A one-man workshop with a small CNC mill needs to machine parts on several sides, and to cut flats, slots and spirals round a bar, without re-clamping. It needs a CNC rotary axis unit: a powered spindle with a work holder, bolted to the mill's table and turned by the mill's control. One unit a year is built.

The work is small round and square bar, and thin bars should pass right through. For heavy cuts the operator locks the spindle by hand. The axis must find its reference position by itself after switching on. Chips and coolant splash on it all day. One person lifts it on and off the table.

The table has T-slots 10 wide (DIN 650), 45 apart, with M8 T-nuts (DIN 508). The control has a free driver for a two-phase stepper motor (48 V, up to 3 A a phase, 16 microsteps), a 24 V supply and a 24 V input.

| Target | Value |
|---|---|
| Torque at the spindle | 6 N m turning, 12.15 N m holding |
| Speed | 60 rpm, endless |
| Smallest step | 0.03° or finer |
| Lost motion | 0.15° at most |
| Hand lock | 14 N m, with at most 50 N of hand force |
| Work gripped | 3 to 24 mm, round or square |
| Bar passing through | 10 mm |
| Payload | 1.5 kg, short work |
| Cutting force at the work holder's face | 300 N downward |
| Swing over the table | 100 mm |
| Runout at the work holder's seat | 0.01 mm |
| Size, with plug but without lead | 210 wide, 230 long, 120 above the table |
| Mass | 7 kg |

---

Sizes are in mm. Depths run from the body's rear face toward the chuck.

## What the torque and the step ask of the drive

A 57 frame stepper of 2.7 N m suits the driver at 2.7 A a phase. It needs 12.15 / 2.7 = 4.5:1. The step alone would need 360 / (3200 × 0.03) = 3.75:1, so torque decides. At 4.5:1 a microstep is 360 / 14,400 = 0.025°, and 60 rpm is 270 rpm at the motor.

| Drive | Result |
|---|---|
| Direct, larger motor | 0.11° a microstep: too coarse |
| Worm gear | Small step, but its play needs an adjustable centre distance and grows with wear |
| Belt, 5 pitch, 16:72 teeth | Large pulley's pitch circle 115 across; with the axis 58 up, no room for a wall under it |
| Belt, 3 pitch, 16:72 teeth | Large pulley 68.4 across: chosen |

The belt is AT3, 16 wide, with 102 teeth. At 12.15 N m it pulls 12.15 / 0.0344 = 353 N. Six teeth mesh on the small pulley; at an assumed 40 N a tooth and centimetre of width they bear 6 × 1.6 × 40 = 384 N. Tension is 180 N a strand, because 2 × 180 = 360 N just keeps the slack side tight at full torque.

## Where the motor goes

In line behind the spindle, the motor would block the bar's way. Above it, the unit would stand 58 + 82.6 + 28.5 = 169 high against 120. So the motor lies beside the spindle block, its shaft to the rear, and ends 44 behind the chuck's face. The axis is 58 above the table, which gives a swing of 116.

At rest, the belt's pull on the motor shaft is 2 × 180 × cos 19° = 340 N. I keep it close to the motor: the belt runs in a well 8 deep, the motor's flange is let 3 into the plate, and the small pulley's hub points outward. The belt's middle is then 12.25 from the motor's face, and the shaft sees 340 × 12.25 / 50.3 = 83 MPa.

## A spindle that carries the cut and lets a bar through

The spindle has a 12 bore and runs in two sealed angular contact bearings, 25 × 47 × 12, back to back. Two slotted nuts set the preload. From the ring middles, at depths 14 and 66.5, 300 N at the chuck's face (depth 139) puts 300 × 125 / 52.5 = 714 N on the front bearing. Bending at the 24.4 undercut is 300 × 68.5 / 1343 = 15 MPa.

The spindle and its chuck flange are one piece. Bearing seats, journal and chuck spigot are ground in one holding, so no joint adds runout. The seats are 24.997, ground to the measured bores, and go in by hand; no press force passes through the balls.

A bought 80 mm four-jaw scroll chuck centres both round and square bar, which a three-jaw chuck would not. It grips 2 to 27.

## Locking without pushing the spindle aside

A single screw pad would need 14 / (0.25 × 0.0124) = 4.5 kN, all of it sideways on the spindle. Instead two jaws face each other on the 24.8 journal, between the bearings. Each swings on an 8 mm pin 19 below the axis; the lever's M6 stud draws them together 16 above it.

- 45 N at the end of the 34 mm lever is 1.53 N m. With thread and seat friction of 0.14 the stud pulls 1530 / (0.16 + 0.14 × 7.3) = 1.3 kN.
- The pads' middle is 17.7 above the pins, so each presses 1.3 × 35 / 17.7 = 2.6 kN.
- Torque is 2 × 0.25 × 2.6 kN × 12.4 = 16 N m, if the pads stay dry.

The stud floats, so both jaws press alike. A small spring parts them.

A firm hand, 70 N, puts 2 kN into the stud. Jaws wholly of laminate would by estimate carry 16 MPa across their plies, of about 20 that laminate bears, and a jaw that splits in a heavy cut lets the work turn under the cutter. So both jaws are of aluminium, with a 2 mm laminate lining as the friction face. Behind the lining a jaw is 13 thick and 16 wide, and bends with 2000 × 17.3 / 451 = 77 MPa, of about 240 that the aluminium bears. The lining is glued in between two shoulders, which take its drag. It stands 0.5 proud of the metal and has to be renewed before that is worn away.

## Fixing it to the table

A key in the middle slot aligns the axis. Two M8 bolts, 90 apart, sit in the neighbouring slots; flutes in the block's flanks let a straight hex driver reach them from above. The 300 N load tries to tip the unit over its front edge: 300 × 69.5 / 24.5 = 851 N, or 426 N a bolt.

## Finding the reference, keeping coolant out

A 2.5 hole in the large pulley passes a light barrier once a spindle turn, with no contact. A small board makes a 0/24 V signal of it. A switch on the motor shaft would answer 4.5 times a turn.

The bearings have contact seals. The cap closes round the spindle's collar with a 0.25 gap. O-rings wipe the spindle's tail and seal the brake's sleeve, and notches in the cover's lower rim drain the belt room.

Motor, sensor and supply share one eight-contact round connector in the cover. The motor's cable enters through a gland; its cores and the board's leads have slack loops, so the cover can be lifted about 60 with its socket still wired. The motor's four cores are soldered to that socket.

## Pieces for a single unit

At one a year, every piece but the board is cut from stock, with no moulds or castings. That asks for inside corners that a cutter can reach and bores open from one end.

| Piece | Material | Process |
|---|---|---|
| Body | aluminium 6061-T6 | milled from one block; underside faced true to the bores |
| Cover | PVC | milled |
| Spindle | steel C45 | turned, milled, ground |
| Bearing housing, bearing cap | steel C45 | turned, drilled |
| Spindle pulley | aluminium 6061-T6 | turned, hobbed |
| Brake jaws, near and far | aluminium 6061-T6 | milled from plate |
| Brake lining | phenolic laminate | milled from plate |
| Brake nut | steel C45 | milled, tapped |
| Brake sleeve | brass C360 | turned |
| Table key | steel C45 | sawn from drawn key steel |
| Sensor fork | PVC | milled |
| Signal board | FR4 | etched, soldered |

A steel body would add about 2 kg and break the mass limit. Motor, chuck, bearings, nuts, belt, small pulley, lever, pins, connector and seals are bought.

## Putting it together, and getting back in

1. Key, dowels and rear bearing go into the body.
2. The linings are glued into the jaws. Pins, front bearing and jaws go on the housing; the housing goes into the body and the cap clamps it.
3. The chuck is screwed to the spindle, the spindle pushed in from the front, and the nuts set.
4. Large pulley and sensor fork go in together, as the fork straddles the rim.
5. Board and motor follow. With the motor slid inward, belt and small pulley go on together; a wedge between block and motor then tightens the belt.
6. Cover, sleeve and lever come last.

## Check against the brief

| Target | Verdict |
|---|---|
| 12.15 N m holding | to be tested; the motor gives just 2.7 × 4.5, and the belt's teeth bear 384 N against 353 N on an assumed strength; first the makers must confirm 2.7 N m and 353 / 9.6 = 37 N a tooth and centimetre, or motor and belt must grow |
| 6 N m turning, 60 rpm | to be tested; asks 1.33 N m of the motor at 270 rpm |
| Endless turning | met: no stop, and no wire that turns |
| Step 0.03° | met, 0.025° |
| Lost motion 0.15° | to be tested; 0.04 of tooth play at each pulley is 0.08 / 34.4 = 0.13°, before belt stretch, which may add only 0.01 mm: work it out first, and hob closer gaps if it is more |
| Lock 14 N m, 50 N | to be tested; 16 N m at 45 N by calculation; the jaws are to be tested with 70 N at the lever |
| Grip 3 to 24 | met, 2 to 27 |
| Bar 10 | met for round bar, 12 bore; a 10 square is 14.1 over its corners and needs a wider bore: ask the buyer if he wants it passed |
| Payload 1.5 kg, 300 N | to be tested; by calculation 15 MPa in the spindle, 714 N on the front bearing, 426 N a table bolt |
| Swing 100 | met, 116 |
| Runout 0.01 | to be tested; order the bearings in class P5, as normal class alone allows 0.013 |
| Size 210 × 230 × 120 | met: 187 × 209 × 108, over lever, plug and open jaws |
| Mass 7 kg | about 6 kg by estimate, which one person can lift; to be weighed |
| Table slots, driver, 24 V | met: M8 bolts 90 apart, key 10 wide; 2.7 A of 3 A; 24 V board |
| Finding the reference | to be tested; the hole passes the barrier once a turn |
| Coolant | to be tested; the cover's joint and the motor's flange have no gasket, and only bare metal, the lever's seat on the sleeve, closes the gap round the lever's stud. Seal all three, and fit a splash-proof motor and plug, before release |

What I accept:

- Changing the chuck means pulling the spindle. Its screws enter from behind, where only 8 mm is free.
- Changing the belt means taking off the small pulley.

What stays open:

- The motor shaft carries 340 N, far above the 75 N or so that data sheets allow. An outboard bearing must be added, with a deeper cover.
- The axis runs open loop, so lost steps go unnoticed until the next homing. The buyer is to be asked if he needs a closed-loop motor.
- The brake has no switch, so the control can drive against it; one must be added, and the buyer asked for an input. The lever has no stop when opened and can be screwed right out: it needs one.
- Oil on the pads would cut the lock's torque; a seal round the stud must keep it out.

design.py (build123d, millimetres) builds the pieces and their assembly, and ends with product, the parts list, where each made piece names the folder of its shop programs. Its other words: bodies: what moves as one, the first standing still; joins: how the copies of a body hold; joints: a tree, each at 0 in the pose drawn; after: joints that move first; holds_by: the pair that keeps a setting, or hand, or load; flexible: thin and springy; couples: gears, screws, belts and cables; followers: pushed along until they touch; springs: their two ends; cables: drawn only; order: each copy with the way it comes from, and how far; show: about six seconds of the product at work; stands: false if it is held, hung or bolted down; mounted: what a wall, door or bench holds; hosted: borne by the machine named in part_of; part_of: the larger machine; yearly: how many are made in a year; spec: the ratings, loads, sizes and flows of such a product; drives: what moves each axis; tools: tool points with their payload; unit: two parts of one bought reducer or screw. Part 1 of 2:

FILE: design.py
"""Belt-driven fourth axis for a small CNC mill: stepper, 4.5:1 belt, hollow spindle, scroll chuck, hand brake, light barrier."""
import math

from build123d import *

# Places are (across, up) from the spindle axis, seen from the cover; lengths named _Y run from the body's rear face toward the chuck.

# Body
CENTRE = 58  # table to spindle axis
TOP = 40
LEFT = 117.5
HALF = 45
CREST = 22.5
SIDE_LOW = -12.5
WAIST = 32.5
WAIST_TOP = -27.5
FOOT = 52
FOOT_T = 10
PLATE_T = 14
BODY_L = 70
CORNER_R = 5
SHOULDER_R = 3
NECK_R = 12
ROOT_R = 6.5
TOE_R = 2
REAR_CHAMFER = 1
LEAD_IN = 0.5
EDGE_BREAK = 0.3  # milled on the plate's front edge, the underside, the key groove, the bolt slots, the flutes and the brake bore's rim
TOP_HOLE_Y, TOP_HOLE_D, TOP_HOLE_MOUTH_D = 10, 5, 5.6
TOP_HOLE_DEPTH = 2  # it ends above the belt's well

# Mill table: T-slots 10 wide (DIN 650) at 45 centres, with T-nuts M8 (DIN 508)
TABLE_PITCH = 45
TABLE_BOLT_Y, TABLE_BOLT_L, TABLE_WASHER_T = 45, 25, 1.6  # one a side
TABLE_BOLTS = [(side * TABLE_PITCH, TABLE_BOLT_Y) for side in (-1, 1)]
TABLE_BOLT_SLOT = 9  # it runs on up each flank as a flute, in which a straight hex driver reaches the bolt
BOLT_SEAT_D, BOLT_SEAT_H, BOLT_SEAT_CUT = 18, 8, 4
TABLE_Z = TABLE_BOLT_L - BOLT_SEAT_H - TABLE_WASHER_T  # the table's face: a bolt enters its nut by 7.4 at least and stays 1.6 off the slot's floor
KEY_W, KEY_H, KEY_L = 10, 8, 60
KEY_GROOVE_W, KEY_GROOVE_DEPTH = 10.02, 4
KEY_SCREW_PITCH = 36
KEY_CBORE_D, KEY_CBORE_DEPTH = 7.5, 4.2
KEY_TAP_DEPTH = 10

# Cover
COVER_T = 22
COVER_INSET = 1
COVER_LOW = -49.5
COVER_CHAMFER = 1.2
COVER_FACE_T = 5
OPENING_D = 22
TAIL_RING, TAIL_GROOVE_D, TAIL_GROOVE_W, TAIL_GROOVE_Z = (21.5, 1.5), 24.1, 2, 19  # a greased O-ring, squeezed 13%, wipes the spindle's tail
DRAINS, DRAIN_W, DRAIN_DEPTH = (-85, -15), 6, 1.5  # notches in the lower rim
GROOVES, GROOVE_PITCH, GROOVE_FIRST, GROOVE_LOW = 7, 8.7, -108.3, 14
GROOVE_R, GROOVE_DEPTH = 2, 1.8
COVER_SCREWS = [(-108.7, -41.7), (-43, 32.5), (23.3, -41.7)]
COVER_CBORE_D, COVER_CBORE_DEPTH = 8.5, 4.2
COVER_TAP_DEPTH = 10.5
DOWELS = [(-33, 34.5), (15, -43)]
DOWEL_D, DOWEL_L, DOWEL_HOLE, DOWEL_IN = 3, 10, 2.97, 6
COVER_DOWEL_D, COVER_DOWEL_DEPTH = 3.1, 5
SOCKET_AT = (-55.5, -30.5)
SOCKET_HOLE = 16.2  # GX16 panel hole

# Belt room, partly in the body and partly in the cover
ROOM_DEPTH = 4
WELL_DEPTH, WELL_LOW = 8, -25  # the belt runs in a deeper well, close to the motor's face
ROOM_R = 36.5
ROOM_LEFT, ROOM_TOP, ROOM_LOW, ROOM_RIGHT = -113.5, 36, -46.5, 9
ROOM_CORNER_R = 4.5
BOSS_R = 6.3

# Motor, NEMA 23 face
MOTOR_AT = (-82.5, 4)
MOTOR_S, MOTOR_L = 57, 84
MOTOR_Y = 11  # its flange is let into the plate
MOTOR_FLANGE_T, MOTOR_FRONT_L, MOTOR_REAR_L = 5, 13, 10
MOTOR_RECESS = 18.5
MOTOR_FLUTE_AT, MOTOR_FLUTE_W = 11.3, 3
LAMINATIONS, LAMINATION_SEAM, LAMINATION_SINK = 30, 1, 0.1  # one seam for every four sheets
MOTOR_PITCH, MOTOR_PILOT_D, MOTOR_PILOT_H = 47.14, 38.1, 1.6
MOTOR_SHAFT_D, MOTOR_SHAFT_L, MOTOR_FLAT = 8, 27, 3.5
MOTOR_BORE = 36
MOTOR_LEAD_D = 5
SLIDE_OUT, SLIDE_IN = 2, 2.5  # the motor's travel in its slots, to tighten and to fit the belt
MOTOR_SLOT_W, PILOT_SLOT_W = 4.3, 38.2
MOTOR_POCKET_W, MOTOR_POCKET_R = MOTOR_S + 2, 6.5
MOTOR_HOLES = [(MOTOR_AT[0] + i * MOTOR_PITCH / 2, MOTOR_AT[1] + j * MOTOR_PITCH / 2) for i in (-1, 1) for j in (-1, 1)]

# Belt stage, AT3
BELT_PITCH, BELT_TEETH, BELT_W = 3, 102, 16
BELT_BACK, BELT_LAND = 0.6, 0.2  # outside and inside the pitch line
TOOTH_TIP, TOOTH_H, TOOTH_ANGLE = 1.5, 1.1, 25
GAP_PLAY, GAP_EDGE_R = 0.04, 0.2  # the close gap of positioning drives
WHEEL_TEETH, PINION_TEETH = 72, 16
WHEEL_R, PINION_R = (n * BELT_PITCH / (2 * math.pi) for n in (WHEEL_TEETH, PINION_TEETH))
WHEEL_D = 2 * (WHEEL_R - BELT_LAND)
WHEEL_L, WHEEL_FACE, WHEEL_GAP = 23, 16.5, 1
WHEEL_HUB_D, WHEEL_HUB_L, WHEEL_HOLLOW_D = 46, 10, 40
WHEEL_Y = WELL_DEPTH - WHEEL_GAP - WHEEL_L
BELT_Y = WELL_DEPTH - WHEEL_GAP - WHEEL_FACE / 2
SET_SCREW_ANGLES, SET_SCREW_Z = (0, 90), 3.6  # the set screws of both pulleys go in with thread locker
PINION_FACE, PINION_FLANGE_T, PINION_HUB_D, PINION_HUB_L = 17, 1, 18, 6.2
PINION_SCREW_Z = PINION_FLANGE_T + PINION_FACE + PINION_HUB_L / 2
BELT_CENTRES = math.hypot(*MOTOR_AT)
BELT_HEADING = math.degrees(math.atan2(MOTOR_AT[1], MOTOR_AT[0]))
BELT_SPREAD = math.asin((WHEEL_R - PINION_R) / BELT_CENTRES)
BELT_RUN = BELT_CENTRES * math.cos(BELT_SPREAD)
BELT_STEP = (2 * BELT_RUN + WHEEL_R * (math.pi + 2 * BELT_SPREAD) + PINION_R * (math.pi - 2 * BELT_SPREAD)) / BELT_TEETH

# Sealed angular contact bearings 7005, back to back and greased for life, and lock nuts KM5
BEARING_BORE, BEARING_OD, BEARING_T = 25, 47, 12
BALL_D, BALL_CIRCLE = 6.35, 36
INNER_BACK_D, INNER_FRONT_D, OUTER_BACK_D, OUTER_FRONT_D = 32.5, 30.2, 39.5, 41.8
BEARING_SEAL_T, BEARING_SEAL_SINK = 1, 0.5
REAR_BEARING_Y = WELL_DEPTH + BEARING_T
FRONT_BEARING_Y = 60.5
RING_SEAT_D, THROAT_D = 46.98, 41  # N7
KM_D, KM_T, KM_PITCH = 38, 7, 1.5

# Bearing housing and cap
CAP_D = 78
HOUSING_FLANGE_T = 3.5  # 0.5 short of the cap, which must bear on the outer ring alone
HOUSING_D, HOUSING_FIT, HOUSING_FIT_L = 56, 0.02, 14
HOUSING_TAIL_D, HOUSING_BORE, HOUSING_THROAT_Y = 55.5, 27, 56  # its tail carries the brake's pins
CAP_Y, CAP_T = 74, 8
CAP_SPIGOT_D, CAP_RECESS_D, CAP_LIP_D, CAP_LIP_T = 46.93, 42.5, 31.5, 5
CAP_SPIGOT_L = CAP_Y - FRONT_BEARING_Y - BEARING_T
CAP_CIRCLE, CAP_SCREW_ANGLES = 66, (45, 135, 225, 315)
CAP_CBORE_D, CAP_CBORE_DEPTH, CAP_TAP_DEPTH = 9.5, 5.2, 14

# Spindle
SPINDLE_END_Y = -20
TAIL_D, TAIL_EDGE = 21.5, 0.3  # it turns clear of the cover, inside its opening, so that the bore drains to the outside
DISH_D, DISH_DEPTH = 19.5, 0.8
SPINDLE_BORE = 12
CENTRE_MOUTH_D = 12.8  # 60 degree centres in both ends of the bore, for grinding
WHEEL_SEAT_D, WHEEL_BORE = 22.99, 23
FLAT_AT, FLAT_W = 10.8, 5.4
THREAD_Y = WELL_DEPTH - 2 * KM_T
RELIEF_D, RELIEF_Y, REAR_SEAT_Y = 22.6, WELL_DEPTH - 1.5, WELL_DEPTH + 1.5
JOURNAL_D, JOURNAL_Y = 24.8, (REAR_BEARING_Y + 1, 59)  # the brake grips here
BEARING_SEAT_D = BEARING_BORE - 0.003  # ground to the measured bores: the spindle is pushed into both bearings by hand, and the nuts' preload holds the inner rings
UNDERCUT_D, UNDERCUT_W = 24.4, 2
COLLAR_D, COLLAR_Y = 31, FRONT_BEARING_Y + BEARING_T
HUB_D, HUB_Y = 50, 82.5
FLANGE_Y, FLANGE_T, FLANGE_CHAMFER = 90, 9, 0.8
# Adapter of an 80 mm chuck: spigot 56 x 2.5, three M6 on a circle of 67. To change the chuck, the lock nuts come off and the spindle slides out
SPIGOT_D, SPIGOT_L, CHUCK_CIRCLE = 56, 2.5, 67
CHUCK_SCREW_ANGLES = (75, 195, 315)
CHUCK_SCREW_HOLE, CHUCK_CBORE_D, CHUCK_CBORE_DEPTH = 6.4, 10.4, 6
CHUCK_Y = FLANGE_Y + FLANGE_T
JAW_ANGLE = 62  # of the first jaw, at the reference position

# Scroll chuck
CHUCK_D, CHUCK_L = 80, 40
JAWS = 4
SLOT_W, TEE_W, TEE_LOW, TEE_HIGH = 8, 12, 31.4, 35.5
CHUCK_BORE, CHUCK_HUB_D, CHUCK_RECESS, CHUCK_LID_T = 16, 27, 3, 3.2
SCROLL_D, SCROLL_BACK, SCROLL_TOP = 55, 23.5, 33.5
SCROLL_PITCH, SCROLL_START, SCROLL_TURNS, SCROLL_RIB = 4, 15, 2.75, 1.9
CROWN_TEETH, KEY_PINION_TEETH, CROWN_R, CROWN_INNER_R = 36, 9, 27, 19
KEY_PINION_Z, KEY_PINION_D, KEY_PINION_ANGLE = 14.5, 16, 135
KEY_PITCH_R = CROWN_R * KEY_PINION_TEETH / CROWN_TEETH
JAW_L, JAW_STEPS, JAW_TIP = 28, (13, 8.5, 4), 3
GRIP_RANGE = (2, 27)

# Brake: two jaws, each on a pin below the spindle, which the lever's stud above it draws together. Their pads face each other, so the spindle takes no side load
BRAKE_Y, BRAKE_UP = 30, 16  # the lever's hub stands a little forward, so that the jaws clear the rear bearing's shoulder
BRAKE_D, BRAKE_W, BRAKE_END_PLAY = 55, 16, 0.2
BRAKE_FLOOR_Y, HOUSING_END_Y = (BRAKE_Y + side * (BRAKE_W / 2 + BRAKE_END_PLAY) for side in (-1, 1))
BRAKE_NOSE_X, BRAKE_HEEL_X = 2, 0.25
BRAKE_RELIEF_UP, BRAKE_RELIEF_D = 5, 21  # under the stud's hole
LINING_T, LINING_PROUD, LINING_PLAY, LINING_R = 2, 0.5, 0.05, 2  # the jaws' metal stays off the journal by as much as the lining stands proud
LINING_LOW, LINING_HIGH = -9, 7  # it bears from 34 degrees above the axis to 46 below
PIVOT_X, PIVOT_UP = 7.5, -19
PIVOT_D, PIVOT_L, PIVOT_IN, PIVOT_HOLE, PIVOT_EYE = 8, 28, 12, 7.98, 8.04
BRAKE_STUD_HOLE = 6.6
SPRING_D, SPRING_WIRE, SPRING_UP, SPRING_POCKET_D, SPRING_POCKET_DEPTH = 3.7, 0.5, 6.5, 4, 6  # 10 N: parts the jaws and keeps the freed lever from drooping
SPRING_AHEAD = 4  # toward the chuck, so that the jaws' middle stays whole above the stud
NUT_SEAT_X, NUT_SEAT_W, SLEEVE_SEAT_X, SLEEVE_SEAT_W = 13.5, 10.1, 15, 11.5
BRAKE_SEAT_LOW, BRAKE_SEAT_R = 9.8, 3
NUT_SEAT_T, NUT_SEAT_R, NUT_MOUTH_W = 5.4, 3.8, 7  # a T-slot for the nut, whose open top the body's bore shuts
NUT_W, NUT_H, NUT_T, NUT_THREAD = 10, 12, 5, 6
NUT_FOOT_R, NUT_TOP_R, NUT_BEVEL = 4, 1, 2  # the bevel clears the body's bore
BRAKE_BORE, SLEEVE_D, SLEEVE_BORE, SLEEVE_NOSE_D, SLEEVE_NOSE_L, SLEEVE_L = 14, 13.6, 7, 11, 12, 22
SLEEVE_RING, SLEEVE_GROOVE_D, SLEEVE_GROOVE_W, SLEEVE_GROOVE_Z = (10, 2), 10.5, 2.7, 16  # O-ring that keeps coolant from the jaws
BRAKE_MOUTH_D, BRAKE_MOUTH_X = 15, 38.4  # clear of the O-ring, down to where the bore is whole under the shoulder
BRAKE_LEAD_ANGLE, BRAKE_LEAD_R = 15, 3  # the O-ring's lead-in (ISO 3601-2), rounded at both ends
BRAKE_LEAD_X = BRAKE_MOUTH_X - (BRAKE_MOUTH_D - BRAKE_BORE) / 2 / math.tan(math.radians(BRAKE_LEAD_ANGLE))
BRAKE_TURN = 120
BRAKE_SWING = BRAKE_TURN / 360 / 2 / (BRAKE_UP - PIVOT_UP)  # of each jaw in radians, with the M6 stud's pitch of 1
BRAKE_OPEN = (-PIVOT_UP * BRAKE_SWING, PIVOT_X * BRAKE_SWING)  # centre of a lining's face with the brake released
LEVER_L, LEVER_HUB_D, LEVER_HUB_H, LEVER_TIP_H, LEVER_LEAN = 34, 13, 23.5, 32, 11
LEVER_SEAT_D, LEVER_SEAT_H, LEVER_STUD_L = 10, 5, 55

# Light barrier
BEAM_R, INDEX_HOLE_D = 29.5, 2.5
INDEX_ANGLE = 180 - JAW_ANGLE
FORK_ARM_T, FORK_W = 4, 8
FORK_FLOOR_Y, FORK_H = WELL_DEPTH + FORK_ARM_T, WHEEL_FACE + 2 * (WHEEL_GAP + FORK_ARM_T)
FORK_TIP, FORK_THROAT, FORK_BACK = -26, -36, -44
FORK_EAR_W, FORK_EAR_T, FORK_R = 22, 6, 3
FORK_SCREWS = [(-40, -7.5), (-40, 7.5)]
FORK_POCKET_W, FORK_POCKET_END = 22.1, -47.5
CHANNEL_W, CHANNEL_DEPTH, CHANNEL_START, CHANNEL_R, APERTURE_D = 4.7, 2.2, -27.4, 1.1, 1.7
OPTO_W, OPTO_L, OPTO_T, OPTO_LENS_AT, OPTO_LEAD_L, OPTO_LEAD_PITCH = 4.5, 5.7, 1.5, 1.2, 5, 2.54
WIRE_WAY_W, WIRE_WAY_R = 6, 2.6
M3_TAP_DEPTH = 8

# Board, gland and clip
BOARD_AT, BOARD_L, BOARD_W, BOARD_T = (-83.5, -35.5), 32, 20, 1.6
BOARD_HOLES = [(-12, 6), (12, -6)]
BOARD_SCREWS = [(BOARD_AT[0] + x, BOARD_AT[1] + y) for x, y in BOARD_HOLES]
SPACER_L = 3
HEADER_PITCH, HEADER_H, PLUG_H = 2, 6, 8  # JST PH
SUPPLY_HEADER, SENSOR_HEADER = (3, (11, 1.2)), (4, (10, 7))
GLAND_AT = (-61.5, -38)
CLIP_AT, CLIP_D, CLIP_T, CLIP_W, CLIP_REACH = (-41, -42), 5, 1.2, 10, 10.5
CLIP_SCREW = (CLIP_AT[0], CLIP_AT[1] + CLIP_REACH)
CLIP_TAP_DEPTH = 8
PHASE_LOOP_X, BOARD_LOOP_X = -12, -95  # the leads' slack lets the cover lift 60

# Connector GX16
SOCKET_FLANGE_D, SOCKET_FLANGE_T, SOCKET_FRONT, SOCKET_BACK, SOCKET_CUPS = 20, 1.8, 8, 8, 12
PLUG_RING_D, PLUG_RING_Z, PLUG_KNURL_L, PLUG_RING_L = 18.2, 3.5, 4.5, 7
PLUG_BODY_D, PLUG_BODY_END, PLUG_NECK_D, PLUG_L = 14.2, 24.5, 11, 34.5
PLUG_SADDLE_D, PLUG_SADDLE_Z, PLUG_SADDLE_W, PLUG_MOUTH_D = 12.4, 30.3, 3.4, 11.8
LEAD_D = 9
CONTACTS = [(3.8 * math.cos(a), 3.8 * math.sin(a)) for a in (math.radians(90 + (k + 0.5) * 360 / 7) for k in range(7))] + [(0, 0)]

# Metric threads: pitch, socket head diameter, key
METRIC = {3: (0.5, 5.5, 2.5), 4: (0.7, 7, 3), 5: (0.8, 8.5, 4), 6: (1, 10, 5), 8: (1.25, 13, 6)}
CLEAR = {3: 3.4, 4: 4.5, 5: 5.5}

UP = (Align.CENTER, Align.CENTER, Align.MIN)
DOWN = (Align.CENTER, Align.CENTER, Align.MAX)


def polar(r, angle):
    return r * math.cos(math.radians(angle)), r * math.sin(math.radians(angle))


def rounded(*corners):
    """A polygon of (x, y, corner radius)."""
    with BuildSketch() as shape:
        Polygon(*[c[:2] for c in corners], align=None)
        for x, y, radius in corners:
            if radius:
                fillet(shape.vertices().sort_by_distance((x, y, 0))[0], radius)
    return shape.sketch


def half_section(*points):
    """The section of a turned piece, from (diameter, z) points."""
    with BuildSketch(Plane.XZ) as section:
        Polygon(*[(d / 2, z) for d, z in points], align=None)
    return section.sketch


# Outlines of the body and the cover
FLANK = [(WAIST, WAIST_TOP, NECK_R), (HALF, SIDE_LOW, SHOULDER_R), (HALF, TOP - HALF + CREST, SHOULDER_R), (CREST, TOP, SHOULDER_R)]
TOE = [(FOOT, -CENTRE, 0), (FOOT, FOOT_T - CENTRE, TOE_R), (WAIST, FOOT_T - CENTRE, ROOT_R)]


def plate_outline():
    return rounded((-LEFT, -CENTRE, 0), *TOE, *FLANK, (-LEFT, TOP, CORNER_R))


def block_outline():
    return rounded(*TOE, *FLANK, *[(-x, y, r) for x, y, r in reversed(TOE + FLANK)])


def cover_outline():
    low = COVER_LOW - COVER_INSET
    with BuildSketch() as outline:
        add(rounded((-LEFT, low, CORNER_R), (WAIST, low, CORNER_R), *FLANK, (-LEFT, TOP, CORNER_R)))
        offset(amount=-COVER_INSET)
    return outline.sketch


def belt_space(*lower_corners):
    """Round the large pulley, along the belt's upper run and past the boss of the upper cover screw."""
    normal = BELT_HEADING - 90 + math.degrees(BELT_SPREAD)
    touch = polar(ROOM_R, normal)
    boss_x = COVER_SCREWS[1][0] - BOSS_R
    boss_y = touch[1] + (touch[0] - boss_x) / math.tan(math.radians(normal))
    with BuildSketch() as outline:
        add(rounded((ROOM_LEFT, ROOM_TOP, ROOM_CORNER_R), *lower_corners, (ROOM_RIGHT, 0, 0), (*touch, 0), (boss_x, boss_y, ROOM_CORNER_R), (boss_x, ROOM_TOP, ROOM_CORNER_R)))
        Circle(ROOM_R)
    return outline.sketch


def room_outline():
    """With room below the belt for board, gland and leads."""
    x, y = (v + BOSS_R for v in COVER_SCREWS[0])
    with BuildSketch() as outline:
        add(belt_space((ROOM_LEFT, y, ROOM_CORNER_R), (x, y, BOSS_R - 0.3), (x, ROOM_LOW, ROOM_CORNER_R), (ROOM_RIGHT, ROOM_LOW, ROOM_CORNER_R)))
        fillet(outline.vertices().sort_by_distance((ROOM_RIGHT, -ROOM_R, 0))[0], SHOULDER_R)
    return outline.sketch


def well_outline():
    """Its lower edge leaves the large pulley along the belt's lower run."""
    normal = BELT_HEADING + 90 - math.degrees(BELT_SPREAD)
    touch = polar(ROOM_R, normal)
    knee_x = touch[0] + (touch[1] - WELL_LOW) * math.tan(math.radians(normal))
    return belt_space((ROOM_LEFT, WELL_LOW, ROOM_CORNER_R), (knee_x, WELL_LOW, 0), (*touch, 0))


def motor_slots(places, width):
    with BuildSketch() as slots:
        with Locations(*[(x + (SLIDE_IN - SLIDE_OUT) / 2, y) for x, y in places]):
            SlotCenterToCenter(SLIDE_IN + SLIDE_OUT, width)
    return slots.sketch


def motor_pocket():
    with BuildSketch() as pocket:
        with Locations((MOTOR_AT[0] + (SLIDE_IN - SLIDE_OUT) / 2, MOTOR_AT[1])):
            RectangleRounded(MOTOR_POCKET_W + SLIDE_IN + SLIDE_OUT, MOTOR_POCKET_W, MOTOR_POCKET_R)
    return pocket.sketch


def fork_pocket():
    """The sensor fork's seat, with the way for its wires under the belt."""
    half, way = FORK_POCKET_W / 2, FORK_POCKET_END + WIRE_WAY_W
    return rounded((FORK_POCKET_END, WELL_LOW, WIRE_WAY_R), (way, WELL_LOW, WIRE_WAY_R), (way, -half, 1), (FORK_TIP, -half, FORK_R), (FORK_TIP, half, FORK_R), (FORK_POCKET_END, half, FORK_R))


def brake_bore_section():
    """Half of the sleeve's bore, as (x, radius): mouth, lead-in and sealing land."""
    bore, mouth = BRAKE_BORE / 2, BRAKE_MOUTH_D / 2
    return rounded((0, 0, 0), (HALF, 0, 0), (HALF, mouth, 0), (BRAKE_MOUTH_X, mouth, BRAKE_LEAD_R), (BRAKE_LEAD_X, bore, BRAKE_LEAD_R), (0, bore, 0))


def make_body():
    """Spindle block and motor plate in one; z = 0 is the rear face, the block lies below."""
    with BuildPart() as body:
        extrude(plate_outline(), amount=-PLATE_T)
        extrude(block_outline(), amount=-BODY_L)
        chamfer(body.faces().sort_by(Axis.Z)[-1].edges(), REAR_CHAMFER)
        chamfer(body.faces().sort_by(Axis.Z)[0].edges(), LEAD_IN)
        extrude(room_outline(), amount=-ROOM_DEPTH, mode=Mode.SUBTRACT)
        extrude(well_outline(), amount=-WELL_DEPTH, mode=Mode.SUBTRACT)
        extrude(fork_pocket(), amount=-FORK_FLOOR_Y, mode=Mode.SUBTRACT)
        # Rear bearing seat, throat, and the bore for brake and housing
        lead = 2 * LEAD_IN
        revolve(half_section((0, -WELL_DEPTH), (RING_SEAT_D + lead, -WELL_DEPTH), (RING_SEAT_D, -WELL_DEPTH - LEAD_IN), (RING_SEAT_D, -REAR_BEARING_Y), (THROAT_D, -REAR_BEARING_Y), (THROAT_D, -BRAKE_FLOOR_Y),
                             (HOUSING_D, -BRAKE_FLOOR_Y), (HOUSING_D, LEAD_IN - BODY_L), (HOUSING_D + lead, -BODY_L), (0, -BODY_L)), Axis.Z, mode=Mode.SUBTRACT)
        with Locations(*[(*polar(CAP_CIRCLE / 2, a), -BODY_L) for a in CAP_SCREW_ANGLES]):
            Cylinder(5 / 2, CAP_TAP_DEPTH, align=UP, mode=Mode.SUBTRACT)
        # Slots for the motor's screws and pilot, and the pocket for its flange
        extrude(motor_slots(MOTOR_HOLES, MOTOR_SLOT_W), amount=-PLATE_T, mode=Mode.SUBTRACT)
        extrude(motor_slots([MOTOR_AT], PILOT_SLOT_W), amount=-PLATE_T, mode=Mode.SUBTRACT)
        with BuildSketch(Plane.XY.offset(-PLATE_T)):
            add(motor_pocket())
        extrude(amount=PLATE_T - MOTOR_Y, mode=Mode.SUBTRACT)
        # Tapped and reamed holes of the rear
        for places, d, start, depth in ((COVER_SCREWS, 4, 0, COVER_TAP_DEPTH), (DOWELS, DOWEL_HOLE, 0, DOWEL_IN), (BOARD_SCREWS, 3, ROOM_DEPTH, M3_TAP_DEPTH), (FORK_SCREWS, 3, FORK_FLOOR_Y, M3_TAP_DEPTH),
                                        ([CLIP_SCREW], 4, ROOM_DEPTH, CLIP_TAP_DEPTH), ([GLAND_AT], 12, ROOM_DEPTH, PLATE_T - ROOM_DEPTH)):
            with Locations(*[(x, y, -start) for x, y in places]):
                Cylinder(d / 2, depth, align=DOWN, mode=Mode.SUBTRACT)
        # Bore for the brake's sleeve
        with BuildSketch(Plane((0, BRAKE_UP, -BRAKE_Y))):
            add(brake_bore_section())
        revolve(axis=Axis((0, BRAKE_UP, -BRAKE_Y), (1, 0, 0)), mode=Mode.SUBTRACT)
        # Key groove with its screws; slots, seats and flutes for the table bolts
        underside = Plane((0, -CENTRE, 0), x_dir=(1, 0, 0), z_dir=(0, 1, 0))
        with BuildSketch(underside):
            with Locations((0, BODY_L / 2)):
                Rectangle(KEY_GROOVE_W, BODY_L)
        extrude(amount=KEY_GROOVE_DEPTH, mode=Mode.SUBTRACT)
        with BuildSketch(underside):
            with Locations((0, BODY_L / 2)), GridLocations(0, KEY_SCREW_PITCH, 1, 2):
                Circle(4 / 2)
        extrude(amount=KEY_GROOVE_DEPTH + KEY_TAP_DEPTH, mode=Mode.SUBTRACT)
        for width, start, high in ((TABLE_BOLT_SLOT, 0, FOOT_T), (BOLT_SEAT_D, BOLT_SEAT_H, BOLT_SEAT_CUT)):
            with BuildSketch(underside.offset(start)):
                with Locations(*[(side * FOOT, TABLE_BOLT_Y) for side in (-1, 1)]):
                    SlotCenterToCenter(2 * (FOOT - TABLE_PITCH), width)
            extrude(amount=high, mode=Mode.SUBTRACT)
        with BuildSketch(underside):
            with Locations(*TABLE_BOLTS):
                Circle(TABLE_BOLT_SLOT / 2)
        extrude(amount=CENTRE + TOP, mode=Mode.SUBTRACT)
        with Locations(Location((0, TOP, -TOP_HOLE_Y), (-90, 0, 0))):
            CounterSinkHole(TOP_HOLE_D / 2, TOP_HOLE_MOUTH_D / 2, TOP_HOLE_DEPTH, 90)
    return body.part


def make_cover():
    """z = 0 lies on the body."""
    with BuildPart() as cover:
        extrude(cover_outline(), amount=COVER_T)
        chamfer(cover.faces().sort_by(Axis.Z)[-1].edges(), COVER_CHAMFER)
        extrude(room_outline(), amount=COVER_T - COVER_FACE_T, mode=Mode.SUBTRACT)
        with Locations(*[(x, ROOM_LOW) for x in DRAINS]):
            Box(DRAIN_W, 2 * (ROOM_LOW - COVER_LOW), DRAIN_DEPTH, align=UP, mode=Mode.SUBTRACT)
        with Locations(Location((0, 0, COVER_T - COVER_FACE_T), (180, 0, 0))):
            CounterSinkHole(OPENING_D / 2, OPENING_D / 2 + TAIL_EDGE, COVER_FACE_T, 90)
        with Locations((0, 0, TAIL_GROOVE_Z)):
            Cylinder(TAIL_GROOVE_D / 2, TAIL_GROOVE_W, mode=Mode.SUBTRACT)
        with Locations((0, 0, COVER_T)):
            with Locations(SOCKET_AT):
                Hole(SOCKET_HOLE / 2)
            with Locations(*COVER_SCREWS):
                CounterBoreHole(CLEAR[4] / 2, COVER_CBORE_D / 2, COVER_CBORE_DEPTH)
        with Locations(*DOWELS):
            Cylinder(COVER_DOWEL_D / 2, COVER_DOWEL_DEPTH, align=UP, mode=Mode.SUBTRACT)
        with BuildPart(mode=Mode.PRIVATE) as groove:
            with BuildSketch():
                with Locations((0, (TOP - GROOVE_LOW + GROOVE_R) / 2)):
                    SlotCenterToCenter(TOP - GROOVE_LOW + GROOVE_R, 2 * GROOVE_R, rotation=90)
                split(bisect_by=Plane.YZ)
            revolve(axis=Axis.Y, revolution_arc=180)
        with Locations(*[(GROOVE_FIRST + k * GROOVE_PITCH, GROOVE_LOW, COVER_T + GROOVE_R - GROOVE_DEPTH) for k in range(GROOVES)]):
            add(groove.part, mode=Mode.SUBTRACT)
    return cover.part


def spindle_profile():
    """Outside of the spindle as (diameter, z), from its rear end; z = 0 lies in the body's rear face."""
    c, nose = LEAD_IN, CHUCK_Y + SPIGOT_L
    return [(TAIL_D - 2 * TAIL_EDGE, SPINDLE_END_Y), (TAIL_D, SPINDLE_END_Y + TAIL_EDGE),
            (TAIL_D, WHEEL_Y), (WHEEL_SEAT_D, WHEEL_Y + (WHEEL_SEAT_D - TAIL_D) / 2), (WHEEL_SEAT_D, THREAD_Y), (BEARING_BORE, THREAD_Y + 1), (BEARING_BORE, RELIEF_Y),
            (RELIEF_D, RELIEF_Y), (RELIEF_D, REAR_SEAT_Y), (BEARING_BORE - 2 * c, REAR_SEAT_Y), (BEARING_SEAT_D, REAR_SEAT_Y + c), (BEARING_SEAT_D, JOURNAL_Y[0] - 1), (JOURNAL_D, JOURNAL_Y[0]),
            (JOURNAL_D, JOURNAL_Y[1]), (BEARING_SEAT_D, JOURNAL_Y[1] + 1), (BEARING_SEAT_D, COLLAR_Y - UNDERCUT_W), (UNDERCUT_D, COLLAR_Y - UNDERCUT_W), (UNDERCUT_D, COLLAR_Y),
            (COLLAR_D - 2 * c, COLLAR_Y), (COLLAR_D, COLLAR_Y + c), (COLLAR_D, HUB_Y), (HUB_D - 2 * c, HUB_Y), (HUB_D, HUB_Y + c), (HUB_D, FLANGE_Y),
            (CHUCK_D - 2 * FLANGE_CHAMFER, FLANGE_Y), (CHUCK_D, FLANGE_Y + FLANGE_CHAMFER), (CHUCK_D, CHUCK_Y - 0.3), (CHUCK_D - 0.6, CHUCK_Y),
            (SPIGOT_D, CHUCK_Y), (SPIGOT_D, nose - c), (SPIGOT_D - 2 * c, nose)]


def make_spindle():
    nose, dish, cone = CHUCK_Y + SPIGOT_L, SPINDLE_END_Y + DISH_DEPTH, (CENTRE_MOUTH_D - SPINDLE_BORE) / 2 / math.tan(math.radians(30))
    with BuildPart() as spindle:
        revolve(half_section((SPINDLE_BORE, dish + cone), (CENTRE_MOUTH_D, dish), (DISH_D, SPINDLE_END_Y), *spindle_profile(), (CENTRE_MOUTH_D, nose), (SPINDLE_BORE, nose - cone)), Axis.Z)
        with Locations(*[Location((*polar(CHUCK_CIRCLE / 2, a), FLANGE_Y), (180, 0, 0)) for a in CHUCK_SCREW_ANGLES]):
            CounterBoreHole(CHUCK_SCREW_HOLE / 2, CHUCK_CBORE_D / 2, CHUCK_CBORE_DEPTH, FLANGE_T)
        for angle in SET_SCREW_ANGLES:  # flats for the pulley's set screws
            with Locations(Rot(0, 0, -angle) * Pos(FLAT_AT, 0, WHEEL_Y + SET_SCREW_Z)):
                Box(2, WHEEL_BORE, FLAT_W, align=(Align.MIN, Align.CENTER, Align.CENTER), mode=Mode.SUBTRACT)
    return spindle.part


def make_bearing_housing():
    """Holds the front bearing and the brake's pins; z = 0 lies on the body's front face."""
    c, d, high = LEAD_IN, HOUSING_D - HOUSING_FIT, HOUSING_FLANGE_T
    low, throat, shoulder = (y - BODY_L for y in (HOUSING_END_Y, HOUSING_THROAT_Y, FRONT_BEARING_Y))
    with BuildPart() as housing:
        revolve(half_section((HOUSING_BORE, low), (HOUSING_TAIL_D - 2 * c, low), (HOUSING_TAIL_D, low + c), (HOUSING_TAIL_D, -HOUSING_FIT_L - 1), (d, -HOUSING_FIT_L), (d, 0),
                             (CAP_D - 2 * c, 0), (CAP_D, c), (CAP_D, high - c), (CAP_D - 2 * c, high), (RING_SEAT_D + 2 * c, high), (RING_SEAT_D, high - c), (RING_SEAT_D, shoulder),
                             (THROAT_D, shoulder), (THROAT_D, throat), (HOUSING_BORE + 2 * c, throat), (HOUSING_BORE, throat - c)), Axis.Z)
        with Locations(*[polar(CAP_CIRCLE / 2, a) for a in CAP_SCREW_ANGLES]):
            Hole(CLEAR[5] / 2)
        with Locations(*[Location((side * PIVOT_X, -PIVOT_UP, low), (180, 0, 0)) for side in (-1, 1)]):
            CounterSinkHole(PIVOT_HOLE / 2, PIVOT_HOLE / 2 + 0.3, PIVOT_IN + LEAD_IN, 90)
    return housing.part


def make_bearing_cap():
    """Its spigot presses on the bearing's outer ring; its lip keeps chips and spray off the bearing's seal."""
    c, edge, low = LEAD_IN, 0.3, -CAP_SPIGOT_L
    with BuildPart() as cap:
        revolve(half_section((CAP_RECESS_D, low), (CAP_SPIGOT_D - 2 * edge, low), (CAP_SPIGOT_D, low + edge), (CAP_SPIGOT_D, 0), (CAP_D - 2 * c, 0), (CAP_D, c), (CAP_D, CAP_T - c), (CAP_D - 2 * c, CAP_T),
                             (CAP_LIP_D + 2 * c, CAP_T), (CAP_LIP_D, CAP_T - c), (CAP_LIP_D, CAP_T - CAP_LIP_T), (CAP_RECESS_D, CAP_T - CAP_LIP_T)), Axis.Z)
        with Locations(*[(*polar(CAP_CIRCLE / 2, a), CAP_T) for a in CAP_SCREW_ANGLES]):
            CounterBoreHole(CLEAR[5] / 2, CAP_CBORE_D / 2, CAP_CBORE_DEPTH)
    return cap.part


def tooth_half_width(depth):
    """Of a belt tooth, that far below the land."""
    return TOOTH_TIP / 2 + (TOOTH_H - depth) * math.tan(math.radians(TOOTH_ANGLE))


def toothed(pitch_r, teeth):
    """Outline of an AT3 pulley, with a gap on the x axis."""
    flank = [polar(pitch_r - BELT_LAND - depth, math.degrees((tooth_half_width(depth) + GAP_PLAY / 2) / pitch_r)) for depth in (TOOTH_H, -BELT_LAND)]
    with BuildSketch() as outline:
        Circle(pitch_r - BELT_LAND)
        with PolarLocations(0, teeth):
            Polygon(*[(x, -y) for x, y in flank], *reversed(flank), align=None, mode=Mode.SUBTRACT)
    return outline.sketch


def make_spindle_pulley():
    """72 hobbed AT3 teeth, hollowed to sit over the lock nuts; z = 0 is the hub's end."""
    c, rim = LEAD_IN, WHEEL_L - WHEEL_FACE
    with BuildPart() as pulley:
        with BuildSketch(Plane.XY.offset(rim)) as teeth:
            add(toothed(WHEEL_R, WHEEL_TEETH))
            fillet([v for v in teeth.vertices() if math.hypot(v.X, v.Y) > WHEEL_D / 2 - GAP_EDGE_R], GAP_EDGE_R)
            with Locations(polar(BEAM_R, -INDEX_ANGLE)):
                Circle(INDEX_HOLE_D / 2, mode=Mode.SUBTRACT)
        extrude(amount=WHEEL_FACE)
        revolve(half_section((0, 0), (WHEEL_HUB_D - 2 * c, 0), (WHEEL_HUB_D, c), (WHEEL_HUB_D, rim), (0, rim)), Axis.Z)
        revolve(half_section((0, 0), (WHEEL_BORE, 0), (WHEEL_BORE, WHEEL_HUB_L - c), (WHEEL_BORE + 2 * c, WHEEL_HUB_L), (WHEEL_HOLLOW_D, WHEEL_HUB_L), (WHEEL_HOLLOW_D, WHEEL_L - c),
                             (WHEEL_HOLLOW_D + 2 * c, WHEEL_L), (0, WHEEL_L)), Axis.Z, mode=Mode.SUBTRACT)
        with Locations(*[Rot(0, 0, -a) * Location((0, 0, SET_SCREW_Z), (0, 90, 0)) for a in SET_SCREW_ANGLES]):
            Cylinder(5 / 2, WHEEL_HUB_D / 2, align=UP, mode=Mode.SUBTRACT)
    return pulley.part


def lining_bed(play=0):
    """The lining's place in its jaw, between two shoulders that take its drag."""
    low, high = LINING_LOW + play, LINING_HIGH - play
    with BuildSketch() as bed:
        with Locations(BRAKE_OPEN):
            Circle(JOURNAL_D / 2 + LINING_T)
        Polygon((0, low), (BRAKE_D, low), (BRAKE_D, high), (0, high), align=None, mode=Mode.INTERSECT)
        fillet([v for v in bed.vertices() if v.X > 1 and abs(v.Y) > 1], LINING_R)
    return bed.sketch


def make_brake_lining():
    """Friction face of either jaw, about the spindle's axis, with the brake released: it stands off the journal by the jaw's swing."""
    with BuildPart() as lining:
        with BuildSketch():
            add(lining_bed(LINING_PLAY))
            with Locations(BRAKE_OPEN):
                Circle(JOURNAL_D / 2, mode=Mode.SUBTRACT)
        extrude(amount=BRAKE_W / 2, both=True)
    return lining.part


def brake_jaw_outline():
    """About the spindle's axis, with the brake released."""
    r = BRAKE_D / 2
    with BuildSketch() as outline:
        Circle(r)
        Polygon((BRAKE_NOSE_X, 2 * r), (BRAKE_NOSE_X, 0), (BRAKE_HEEL_X, 0), (BRAKE_HEEL_X, -2 * r), (2 * r, -2 * r), (2 * r, 2 * r), align=None, mode=Mode.INTERSECT)
        with Locations(BRAKE_OPEN):
            Circle(JOURNAL_D / 2 + LINING_PROUD, mode=Mode.SUBTRACT)
        with Locations((0, BRAKE_RELIEF_UP)):
            Circle(BRAKE_RELIEF_D / 2, mode=Mode.SUBTRACT)
        add(lining_bed(), mode=Mode.SUBTRACT)
    return outline.sketch


def brake_seat(width, r=BRAKE_SEAT_R):
    """A slot round the stud, open at the top."""
    half, end = width / 2, BRAKE_D / 2 + r
    return rounded((BRAKE_SEAT_LOW, -half, r), (end, -half, r), (end, half, r), (BRAKE_SEAT_LOW, half, r))


def brake_jaw(seat_w, seat_x, spring_z):
    """A segment of aluminium plate with its eye, the lining's bed, the stud's hole, the spring's pocket, and a seat in its back."""
    with BuildPart() as jaw:
        extrude(brake_jaw_outline(), amount=BRAKE_W / 2, both=True)
        with Locations((PIVOT_X, PIVOT_UP)):
            Hole(PIVOT_EYE / 2)
        with Locations(Location((0, BRAKE_UP, 0), (0, 90, 0))):
            Hole(BRAKE_STUD_HOLE / 2)
        with Locations(Location((BRAKE_NOSE_X, BRAKE_UP + SPRING_UP, spring_z), (0, -90, 0))):
            Hole(SPRING_POCKET_D / 2, SPRING_POCKET_DEPTH)
        with BuildSketch(Plane.YZ.offset(seat_x)):
            add(brake_seat(seat_w))
        extrude(amount=BRAKE_D / 2, mode=Mode.SUBTRACT)
    return jaw.part


def make_near_brake_jaw():
    return brake_jaw(SLEEVE_SEAT_W, SLEEVE_SEAT_X, -SPRING_AHEAD)


def make_far_brake_jaw():
    """Its T-slot holds the nut by the flats, and backs it while the stud is out or is being screwed in."""
    with BuildPart() as jaw:
        add(brake_jaw(NUT_MOUTH_W, NUT_SEAT_X, SPRING_AHEAD))
        with BuildSketch(Plane.YZ.offset(NUT_SEAT_X)):
            add(brake_seat(NUT_SEAT_W, NUT_SEAT_R))
        extrude(amount=NUT_SEAT_T, mode=Mode.SUBTRACT)
    return jaw.part


def brake_nut_outline():
    w, h = NUT_W / 2, NUT_H / 2
    return rounded((-w, -h, NUT_FOOT_R), (w, -h, NUT_FOOT_R), (w, h, NUT_TOP_R), (-w, h, NUT_TOP_R))


def make_brake_nut():
    """A slot nut that spreads the stud's pull over the floor of the far jaw's T-slot; z = 0 lies on that floor."""
    h = NUT_H / 2
    with BuildPart() as nut:
        extrude(brake_nut_outline(), amount=NUT_T)
        chamfer(nut.faces().sort_by(Axis.Z)[-1].edges(), LEAD_IN)
        # Bevel at the top of the back, lead-in at the foot of the face
        with BuildSketch(Plane.YZ):
            Polygon((LEAD_IN - h, 0), (h, 0), (h, NUT_T - NUT_BEVEL), (h - NUT_BEVEL, NUT_T), (-h, NUT_T), (-h, LEAD_IN), align=None)
        extrude(amount=NUT_W, both=True, mode=Mode.INTERSECT)
        Hole(NUT_THREAD / 2)
    return nut.part


def sleeve_profile():
    c, groove_end = 0.3, SLEEVE_GROOVE_Z + SLEEVE_GROOVE_W
    return [(SLEEVE_NOSE_D - 2 * c, 0), (SLEEVE_NOSE_D, c), (SLEEVE_NOSE_D, SLEEVE_NOSE_L), (SLEEVE_D - 2 * c, SLEEVE_NOSE_L), (SLEEVE_D, SLEEVE_NOSE_L + c), (SLEEVE_D, SLEEVE_GROOVE_Z),
            (SLEEVE_GROOVE_D, SLEEVE_GROOVE_Z), (SLEEVE_GROOVE_D, groove_end), (SLEEVE_D, groove_end), (SLEEVE_D, SLEEVE_L - c), (SLEEVE_D - 2 * c, SLEEVE_L)]


def make_brake_sleeve():
    """Passes the lever's thrust through the body's wall; z = 0 lies in the near jaw."""
    with BuildPart() as sleeve:
        revolve(half_section((SLEEVE_BORE, 0), *sleeve_profile(), (SLEEVE_BORE, SLEEVE_L)), Axis.Z)
    return sleeve.part


def make_table_key():
    """Fits a T-slot of 10; z = 0 lies in the body's groove."""
    with BuildPart() as key:
        Box(KEY_L, KEY_W, KEY_H, align=UP)
        chamfer(key.faces().sort_by(Axis.Z)[-1].edges(), LEAD_IN)
        with Locations((0, 0, KEY_H)), GridLocations(KEY_SCREW_PITCH, 0, 2, 1):
            CounterBoreHole(CLEAR[4] / 2, KEY_CBORE_D / 2, KEY_CBORE_DEPTH)
    return key.part


def fork_tower():
    return rounded((FORK_BACK, -FORK_W / 2, 0), (FORK_TIP, -FORK_W / 2, 1), (FORK_TIP, FORK_W / 2, 1), (FORK_BACK, FORK_W / 2, 0))


def fork_foot():
    w, e = FORK_W / 2, FORK_EAR_W / 2
    return rounded((FORK_BACK, -e, FORK_R), (FORK_THROAT, -e, FORK_R), (FORK_THROAT, -w, FORK_R + 0.5), (FORK_TIP, -w, 1), (FORK_TIP, w, 1), (FORK_THROAT, w, FORK_R + 0.5), (FORK_THROAT, e, FORK_R), (FORK_BACK, e, FORK_R))


def fork_channel():
    w = CHANNEL_W / 2
    return rounded((FORK_BACK - 3, -w, 0), (CHANNEL_START, -w, CHANNEL_R), (CHANNEL_START, w, CHANNEL_R), (FORK_BACK - 3, w, 0))


def make_sensor_fork():
    """Holds diode and phototransistor on either side of the large pulley's rim; z = 0 lies on its pocket's floor."""
    with BuildPart() as fork:
        extrude(fork_foot(), amount=FORK_EAR_T)
        extrude(fork_tower(), amount=FORK_H)
        with Locations((FORK_THROAT, 0, FORK_H / 2)):
            Box(FORK_TIP - FORK_THROAT, FORK_EAR_W, FORK_H - 2 * FORK_ARM_T, align=(Align.MIN, Align.CENTER, Align.CENTER), mode=Mode.SUBTRACT)
        with BuildSketch(Plane.XY, Plane.XY.offset(FORK_H - CHANNEL_DEPTH)):
            add(fork_channel())
        extrude(amount=CHANNEL_DEPTH, mode=Mode.SUBTRACT)
        with Locations((-BEAM_R, 0)):
            Hole(APERTURE_D / 2)
        with Locations(*FORK_SCREWS):
            Hole(CLEAR[3] / 2)
    return fork.part


def header_pins(header):
    count, (x, y) = header
    return [(x + (k - (count - 1) / 2) * HEADER_PITCH, y) for k in range(count)]


def make_signal_board():
    """Regulator, Schmitt trigger and 24 V output stage."""
    with BuildPart() as board:
        with BuildSketch():
            Rectangle(BOARD_L, BOARD_W)
            with Locations(*BOARD_HOLES):
                Circle(3.2 / 2, mode=Mode.SUBTRACT)
            with Locations(*header_pins(SUPPLY_HEADER), *header_pins(SENSOR_HEADER)):
                Circle(0.75 / 2, mode=Mode.SUBTRACT)
        extrude(amount=BOARD_T)
    return board.part


# Bought: stepper motor; z = 0 is the flange's face, the shaft points to +z
def motor_outline():
    s, w = MOTOR_S / 2, MOTOR_RECESS
    quarter = [(s, w, 2.5), (w, w, 5), (w, s, 2.5)]
    return rounded(*[(*tuple(Vector(x, y).rotate(Axis.Z, a))[:2], r) for a in (0, 90, 180, 270) for x, y, r in quarter])


def make_motor_front_cap():
    with BuildPart() as cap:
        extrude(motor_outline(), amount=-MOTOR_FRONT_L)
        with BuildSketch():
            RectangleRounded(MOTOR_S, MOTOR_S, 4)
            with GridLocations(MOTOR_PITCH, MOTOR_PITCH, 2, 2):
                Circle(4 / 2, mode=Mode.SUBTRACT)
        extrude(amount=-MOTOR_FLANGE_T)
        Cylinder(MOTOR_PILOT_D / 2, MOTOR_PILOT_H, align=UP)
        Hole(MOTOR_SHAFT_D / 2 + 0.03)
    return cap.part


def make_motor_stator():
    stack = MOTOR_L - MOTOR_FRONT_L - MOTOR_REAR_L
    with BuildPart() as stator:
        with BuildSketch(Plane.XY.offset(-MOTOR_FRONT_L)):
            add(motor_outline())
            Circle(MOTOR_BORE / 2, mode=Mode.SUBTRACT)
            with GridLocations(2 * MOTOR_FLUTE_AT, MOTOR_S, 2, 2):
                Rectangle(MOTOR_FLUTE_W, 1.2, mode=Mode.SUBTRACT)
            with PolarLocations(MOTOR_BORE / 2 + 3, 8, start_angle=22.5):  # winding slots between the eight poles
                RectangleRounded(4, 8, 1, mode=Mode.SUBTRACT)
        extrude(amount=-stack)
        with BuildSketch(Plane.XZ, Plane.YZ):
            with Locations((0, -MOTOR_FRONT_L - stack / 2)), GridLocations(MOTOR_S, stack / LAMINATIONS, 2, LAMINATIONS - 1):
                Polygon((LAMINATION_SINK, 0), (0, LAMINATION_SEAM / 2), (-LAMINATION_SINK, 0), (0, -LAMINATION_SEAM / 2), align=None)
        extrude(amount=MOTOR_S / 2, both=True, mode=Mode.SUBTRACT)
    return stator.part


def make_motor_winding():
    with BuildPart() as winding:
        with BuildSketch(Plane.XY.offset(-MOTOR_FRONT_L)):
            with PolarLocations(MOTOR_BORE / 2 + 3, 8, start_angle=22.5):
                RectangleRounded(3.9, 7.9, 1)
        extrude(amount=MOTOR_FRONT_L + MOTOR_REAR_L - MOTOR_L)
    return winding.part


def make_motor_rear_cap():
    with BuildPart() as cap:
        with BuildSketch(Plane.XY.offset(-MOTOR_L)):
            add(motor_outline())
        extrude(amount=MOTOR_REAR_L)
        chamfer(cap.faces().sort_by(Axis.Z)[0].edges(), 0.6)
        with Locations((0, 0, 2 - MOTOR_L)):
            Cylinder(MOTOR_SHAFT_D / 2 + 0.03, MOTOR_REAR_L, align=UP, mode=Mode.SUBTRACT)
        with Locations(Location((0, -MOTOR_S / 2, MOTOR_REAR_L / 2 - MOTOR_L), (-90, 0, 0))):  # the cable's outlet
            Cylinder(MOTOR_LEAD_D / 2 + 0.2, 5, align=UP, mode=Mode.SUBTRACT)
    return cap.part


def make_motor_rotor():
    d, core, front, rear, end = MOTOR_SHAFT_D, MOTOR_BORE - 0.3, -MOTOR_FRONT_L - 0.2, MOTOR_REAR_L - MOTOR_L + 0.2, 2.5 - MOTOR_L
    with BuildPart() as rotor:
        revolve(half_section((0, end), (d, end), (d, rear), (core, rear), (core, front), (d, front), (d, MOTOR_SHAFT_L - LEAD_IN), (d - 2 * LEAD_IN, MOTOR_SHAFT_L), (0, MOTOR_SHAFT_L)), Axis.Z)
        with Locations((MOTOR_FLAT, 0, 3)):
            Box(d, d, MOTOR_SHAFT_L, align=(Align.MIN, Align.CENTER, Align.MIN), mode=Mode.SUBTRACT)
    return rotor.part


# Bought: belt and motor pulley
def make_motor_pulley():
    """z = 0 faces the motor; the hub lies outward, so that the belt runs close to the motor's bearing."""
    with BuildPart() as pulley:
        Cylinder(PINION_HUB_D / 2, PINION_FLANGE_T, align=UP)
        with BuildSketch(Plane.XY.offset(PINION_FLANGE_T)):
            add(toothed(PINION_R, PINION_TEETH))
        extrude(amount=PINION_FACE)
        with Locations((0, 0, PINION_FLANGE_T + PINION_FACE)):
            Cylinder(PINION_HUB_D / 2, PINION_HUB_L, align=UP)
        Hole(MOTOR_SHAFT_D / 2)
        with Locations(*[Rot(0, 0, a) * Location((0, 0, PINION_SCREW_Z), (0, 90, 0)) for a in SET_SCREW_ANGLES]):
            Cylinder(4 / 2, PINION_HUB_D, align=UP, mode=Mode.SUBTRACT)
    return pulley.part


def belt_point(s, h):
    """The point s along the pitch line, clockwise from where the belt leaves the large pulley, and h outside it."""
    a, wrap = BELT_SPREAD, PINION_R * (math.pi - 2 * BELT_SPREAD)
    s %= BELT_TEETH * BELT_STEP
    if s < BELT_RUN:
        return (WHEEL_R + h) * math.sin(a) + s * math.cos(a), (WHEEL_R + h) * math.cos(a) - s * math.sin(a)
    s -= BELT_RUN
    if s < wrap:
        t = math.pi / 2 - a - s / PINION_R
        return BELT_CENTRES + (PINION_R + h) * math.cos(t), (PINION_R + h) * math.sin(t)
    s -= wrap
    if s < BELT_RUN:
        return BELT_CENTRES + (PINION_R + h) * math.sin(a) - s * math.cos(a), -(PINION_R + h) * math.cos(a) - s * math.sin(a)
    t = a - math.pi / 2 - (s - BELT_RUN) / WHEEL_R
    return (WHEEL_R + h) * math.cos(t), (WHEEL_R + h) * math.sin(t)

# The belt's teeth lie in the large pulley's gaps, and the motor pulley is turned to suit, with its set screws facing away from the large one
BELT_LEAVES = BELT_HEADING + 90 - math.degrees(BELT_SPREAD)
BELT_PHASE = math.radians((BELT_LEAVES - JAW_ANGLE) % (360 / WHEEL_TEETH)) * WHEEL_R
PINION_ANGLE = BELT_LEAVES - 90 - math.degrees((BELT_PHASE - BELT_RUN) % BELT_STEP / PINION_R)


def make_belt():
    flank = [(tooth_half_width(depth), -BELT_LAND - depth) for depth in (TOOTH_H, 0)]
    tooth = [(-u, h) for u, h in reversed(flank)] + flank
    leave, meet = belt_point(0, BELT_BACK), belt_point(BELT_RUN, BELT_BACK)
    with BuildPart() as belt:
        with BuildSketch():
            with BuildLine():
                Line(leave, meet)
                ThreePointArc(meet, (BELT_CENTRES + PINION_R + BELT_BACK, 0), (meet[0], -meet[1]))
                Line((meet[0], -meet[1]), (leave[0], -leave[1]))
                ThreePointArc((leave[0], -leave[1]), (-WHEEL_R - BELT_BACK, 0), leave)
            make_face()
            Polygon(*reversed([belt_point(BELT_PHASE + k * BELT_STEP + u, h) for k in range(BELT_TEETH) for u, h in tooth]), align=None, mode=Mode.SUBTRACT)
        extrude(amount=BELT_W / 2, both=True)
    return belt.part


# Bought: sealed angular contact ball bearing 7005; the outer ring's back lies on z = 0
def make_bearing_outer_ring():
    """With its two rubber seals."""
    edge, middle, face, back = 0.5, BEARING_T / 2, BEARING_SEAL_SINK, BEARING_SEAL_SINK + BEARING_SEAL_T
    with BuildPart() as ring:
        revolve(half_section((OUTER_BACK_D, 0), (BEARING_OD - 2 * edge, 0), (BEARING_OD, edge), (BEARING_OD, BEARING_T - edge), (BEARING_OD - 2 * edge, BEARING_T),
                             (OUTER_FRONT_D, BEARING_T), (OUTER_FRONT_D, middle), (OUTER_BACK_D, middle)), Axis.Z)
        with Locations((0, 0, middle)):
            Torus(BALL_CIRCLE / 2, BALL_D / 2 + 0.02, mode=Mode.SUBTRACT)
        for lip, rim, low, high in ((INNER_FRONT_D, OUTER_BACK_D, face, back), (INNER_BACK_D, OUTER_FRONT_D, BEARING_T - back, BEARING_T - face)):
            revolve(half_section((lip + 0.04, low), (rim, low), (rim, high), (lip + 0.04, high)), Axis.Z)
    return ring.part


def make_bearing_inner_ring():
    edge, middle = 0.5, BEARING_T / 2
    with BuildPart() as ring:
        revolve(half_section((BEARING_BORE, edge), (BEARING_BORE + 2 * edge, 0), (INNER_FRONT_D, 0), (INNER_FRONT_D, middle), (INNER_BACK_D, middle), (INNER_BACK_D, BEARING_T),
                             (BEARING_BORE + 2 * edge, BEARING_T), (BEARING_BORE, BEARING_T - edge)), Axis.Z)
        with Locations((0, 0, middle)):
            Torus(BALL_CIRCLE / 2, BALL_D / 2)
    return ring.part


def make_lock_nut():
    """KM5, DIN 981; its bevelled face lies on z = 0."""
    with BuildPart() as nut:
        revolve(half_section((BEARING_BORE, 0), (32, 0), (KM_D, 1.7), (KM_D, KM_T), (BEARING_BORE, KM_T)), Axis.Z)
        with PolarLocations(KM_D / 2, 4):
            Box(4, 5, KM_T, align=UP, mode=Mode.SUBTRACT)
    return nut.part


# Bought: four-jaw scroll chuck; z = 0 lies on the flange, the first jaw points along x
def along_key_pinion(r):
    return Rot(0, 0, KEY_PINION_ANGLE) * Location((r, 0, KEY_PINION_Z), (0, 90, 0))


def make_chuck_body():
    lid, roof = CHUCK_RECESS + CHUCK_LID_T, SCROLL_TOP + 0.1
    with BuildPart() as body:
        revolve(half_section((SPIGOT_D, 0), (CHUCK_D - 0.6, 0), (CHUCK_D, 0.3), (CHUCK_D, CHUCK_L - 1), (CHUCK_D - 2, CHUCK_L), (CHUCK_BORE, CHUCK_L), (CHUCK_BORE, lid),
                             (CHUCK_HUB_D, lid), (CHUCK_HUB_D, roof), (SPIGOT_D, roof)), Axis.Z)
        with BuildSketch(Plane.YZ, Plane.XZ):
            with Locations((0, TEE_LOW)):
                Rectangle(TEE_W, TEE_HIGH - TEE_LOW, align=(Align.CENTER, Align.MIN))
                Rectangle(SLOT_W, CHUCK_L, align=(Align.CENTER, Align.MIN))
        extrude(amount=CHUCK_D, both=True, mode=Mode.SUBTRACT)
        with Locations(*[polar(CHUCK_CIRCLE / 2, a) for a in CHUCK_SCREW_ANGLES]):
            Cylinder(6 / 2, 13, align=UP, mode=Mode.SUBTRACT)
        with Locations(along_key_pinion(CHUCK_BORE / 2 + 1)):
            Cylinder(5.05 / 2, CHUCK_HUB_D, align=UP, mode=Mode.SUBTRACT)
        with Locations(along_key_pinion(CROWN_INNER_R)):
            Cylinder(KEY_PINION_D / 2 + 0.05, CHUCK_D / 2, align=UP, mode=Mode.SUBTRACT)
        with Locations(polar(CHUCK_CIRCLE / 2, KEY_PINION_ANGLE)):
            Cylinder(4 / 2, KEY_PINION_Z, align=UP, mode=Mode.SUBTRACT)
    return body.part


def make_chuck_lid():
    """Closes the back and keeps the scroll in place."""
    lid = CHUCK_RECESS + CHUCK_LID_T
    with BuildPart() as cover:
        revolve(half_section((CHUCK_BORE, CHUCK_RECESS), (SPIGOT_D - 0.04, CHUCK_RECESS), (SPIGOT_D - 0.04, lid), (CHUCK_HUB_D + 7, lid), (CHUCK_HUB_D + 7, SCROLL_BACK - 0.05),
                             (CHUCK_HUB_D + 0.04, SCROLL_BACK - 0.05), (CHUCK_HUB_D + 0.04, lid), (CHUCK_BORE, lid)), Axis.Z)
        with Locations(along_key_pinion(0)):
            Cylinder(3, CROWN_INNER_R, align=UP, mode=Mode.SUBTRACT)
    return cover.part


def make_chuck_stud():
    """Its tip runs in the pinion's groove."""
    with BuildPart() as stud:
        revolve(half_section((0, 0.5), (4, 0.5), (4, 6), (3, 6), (3, 8), (0, 8)), Axis.Z)
        Box(4, 0.6, 1.5, align=UP, mode=Mode.SUBTRACT)
    return stud.part
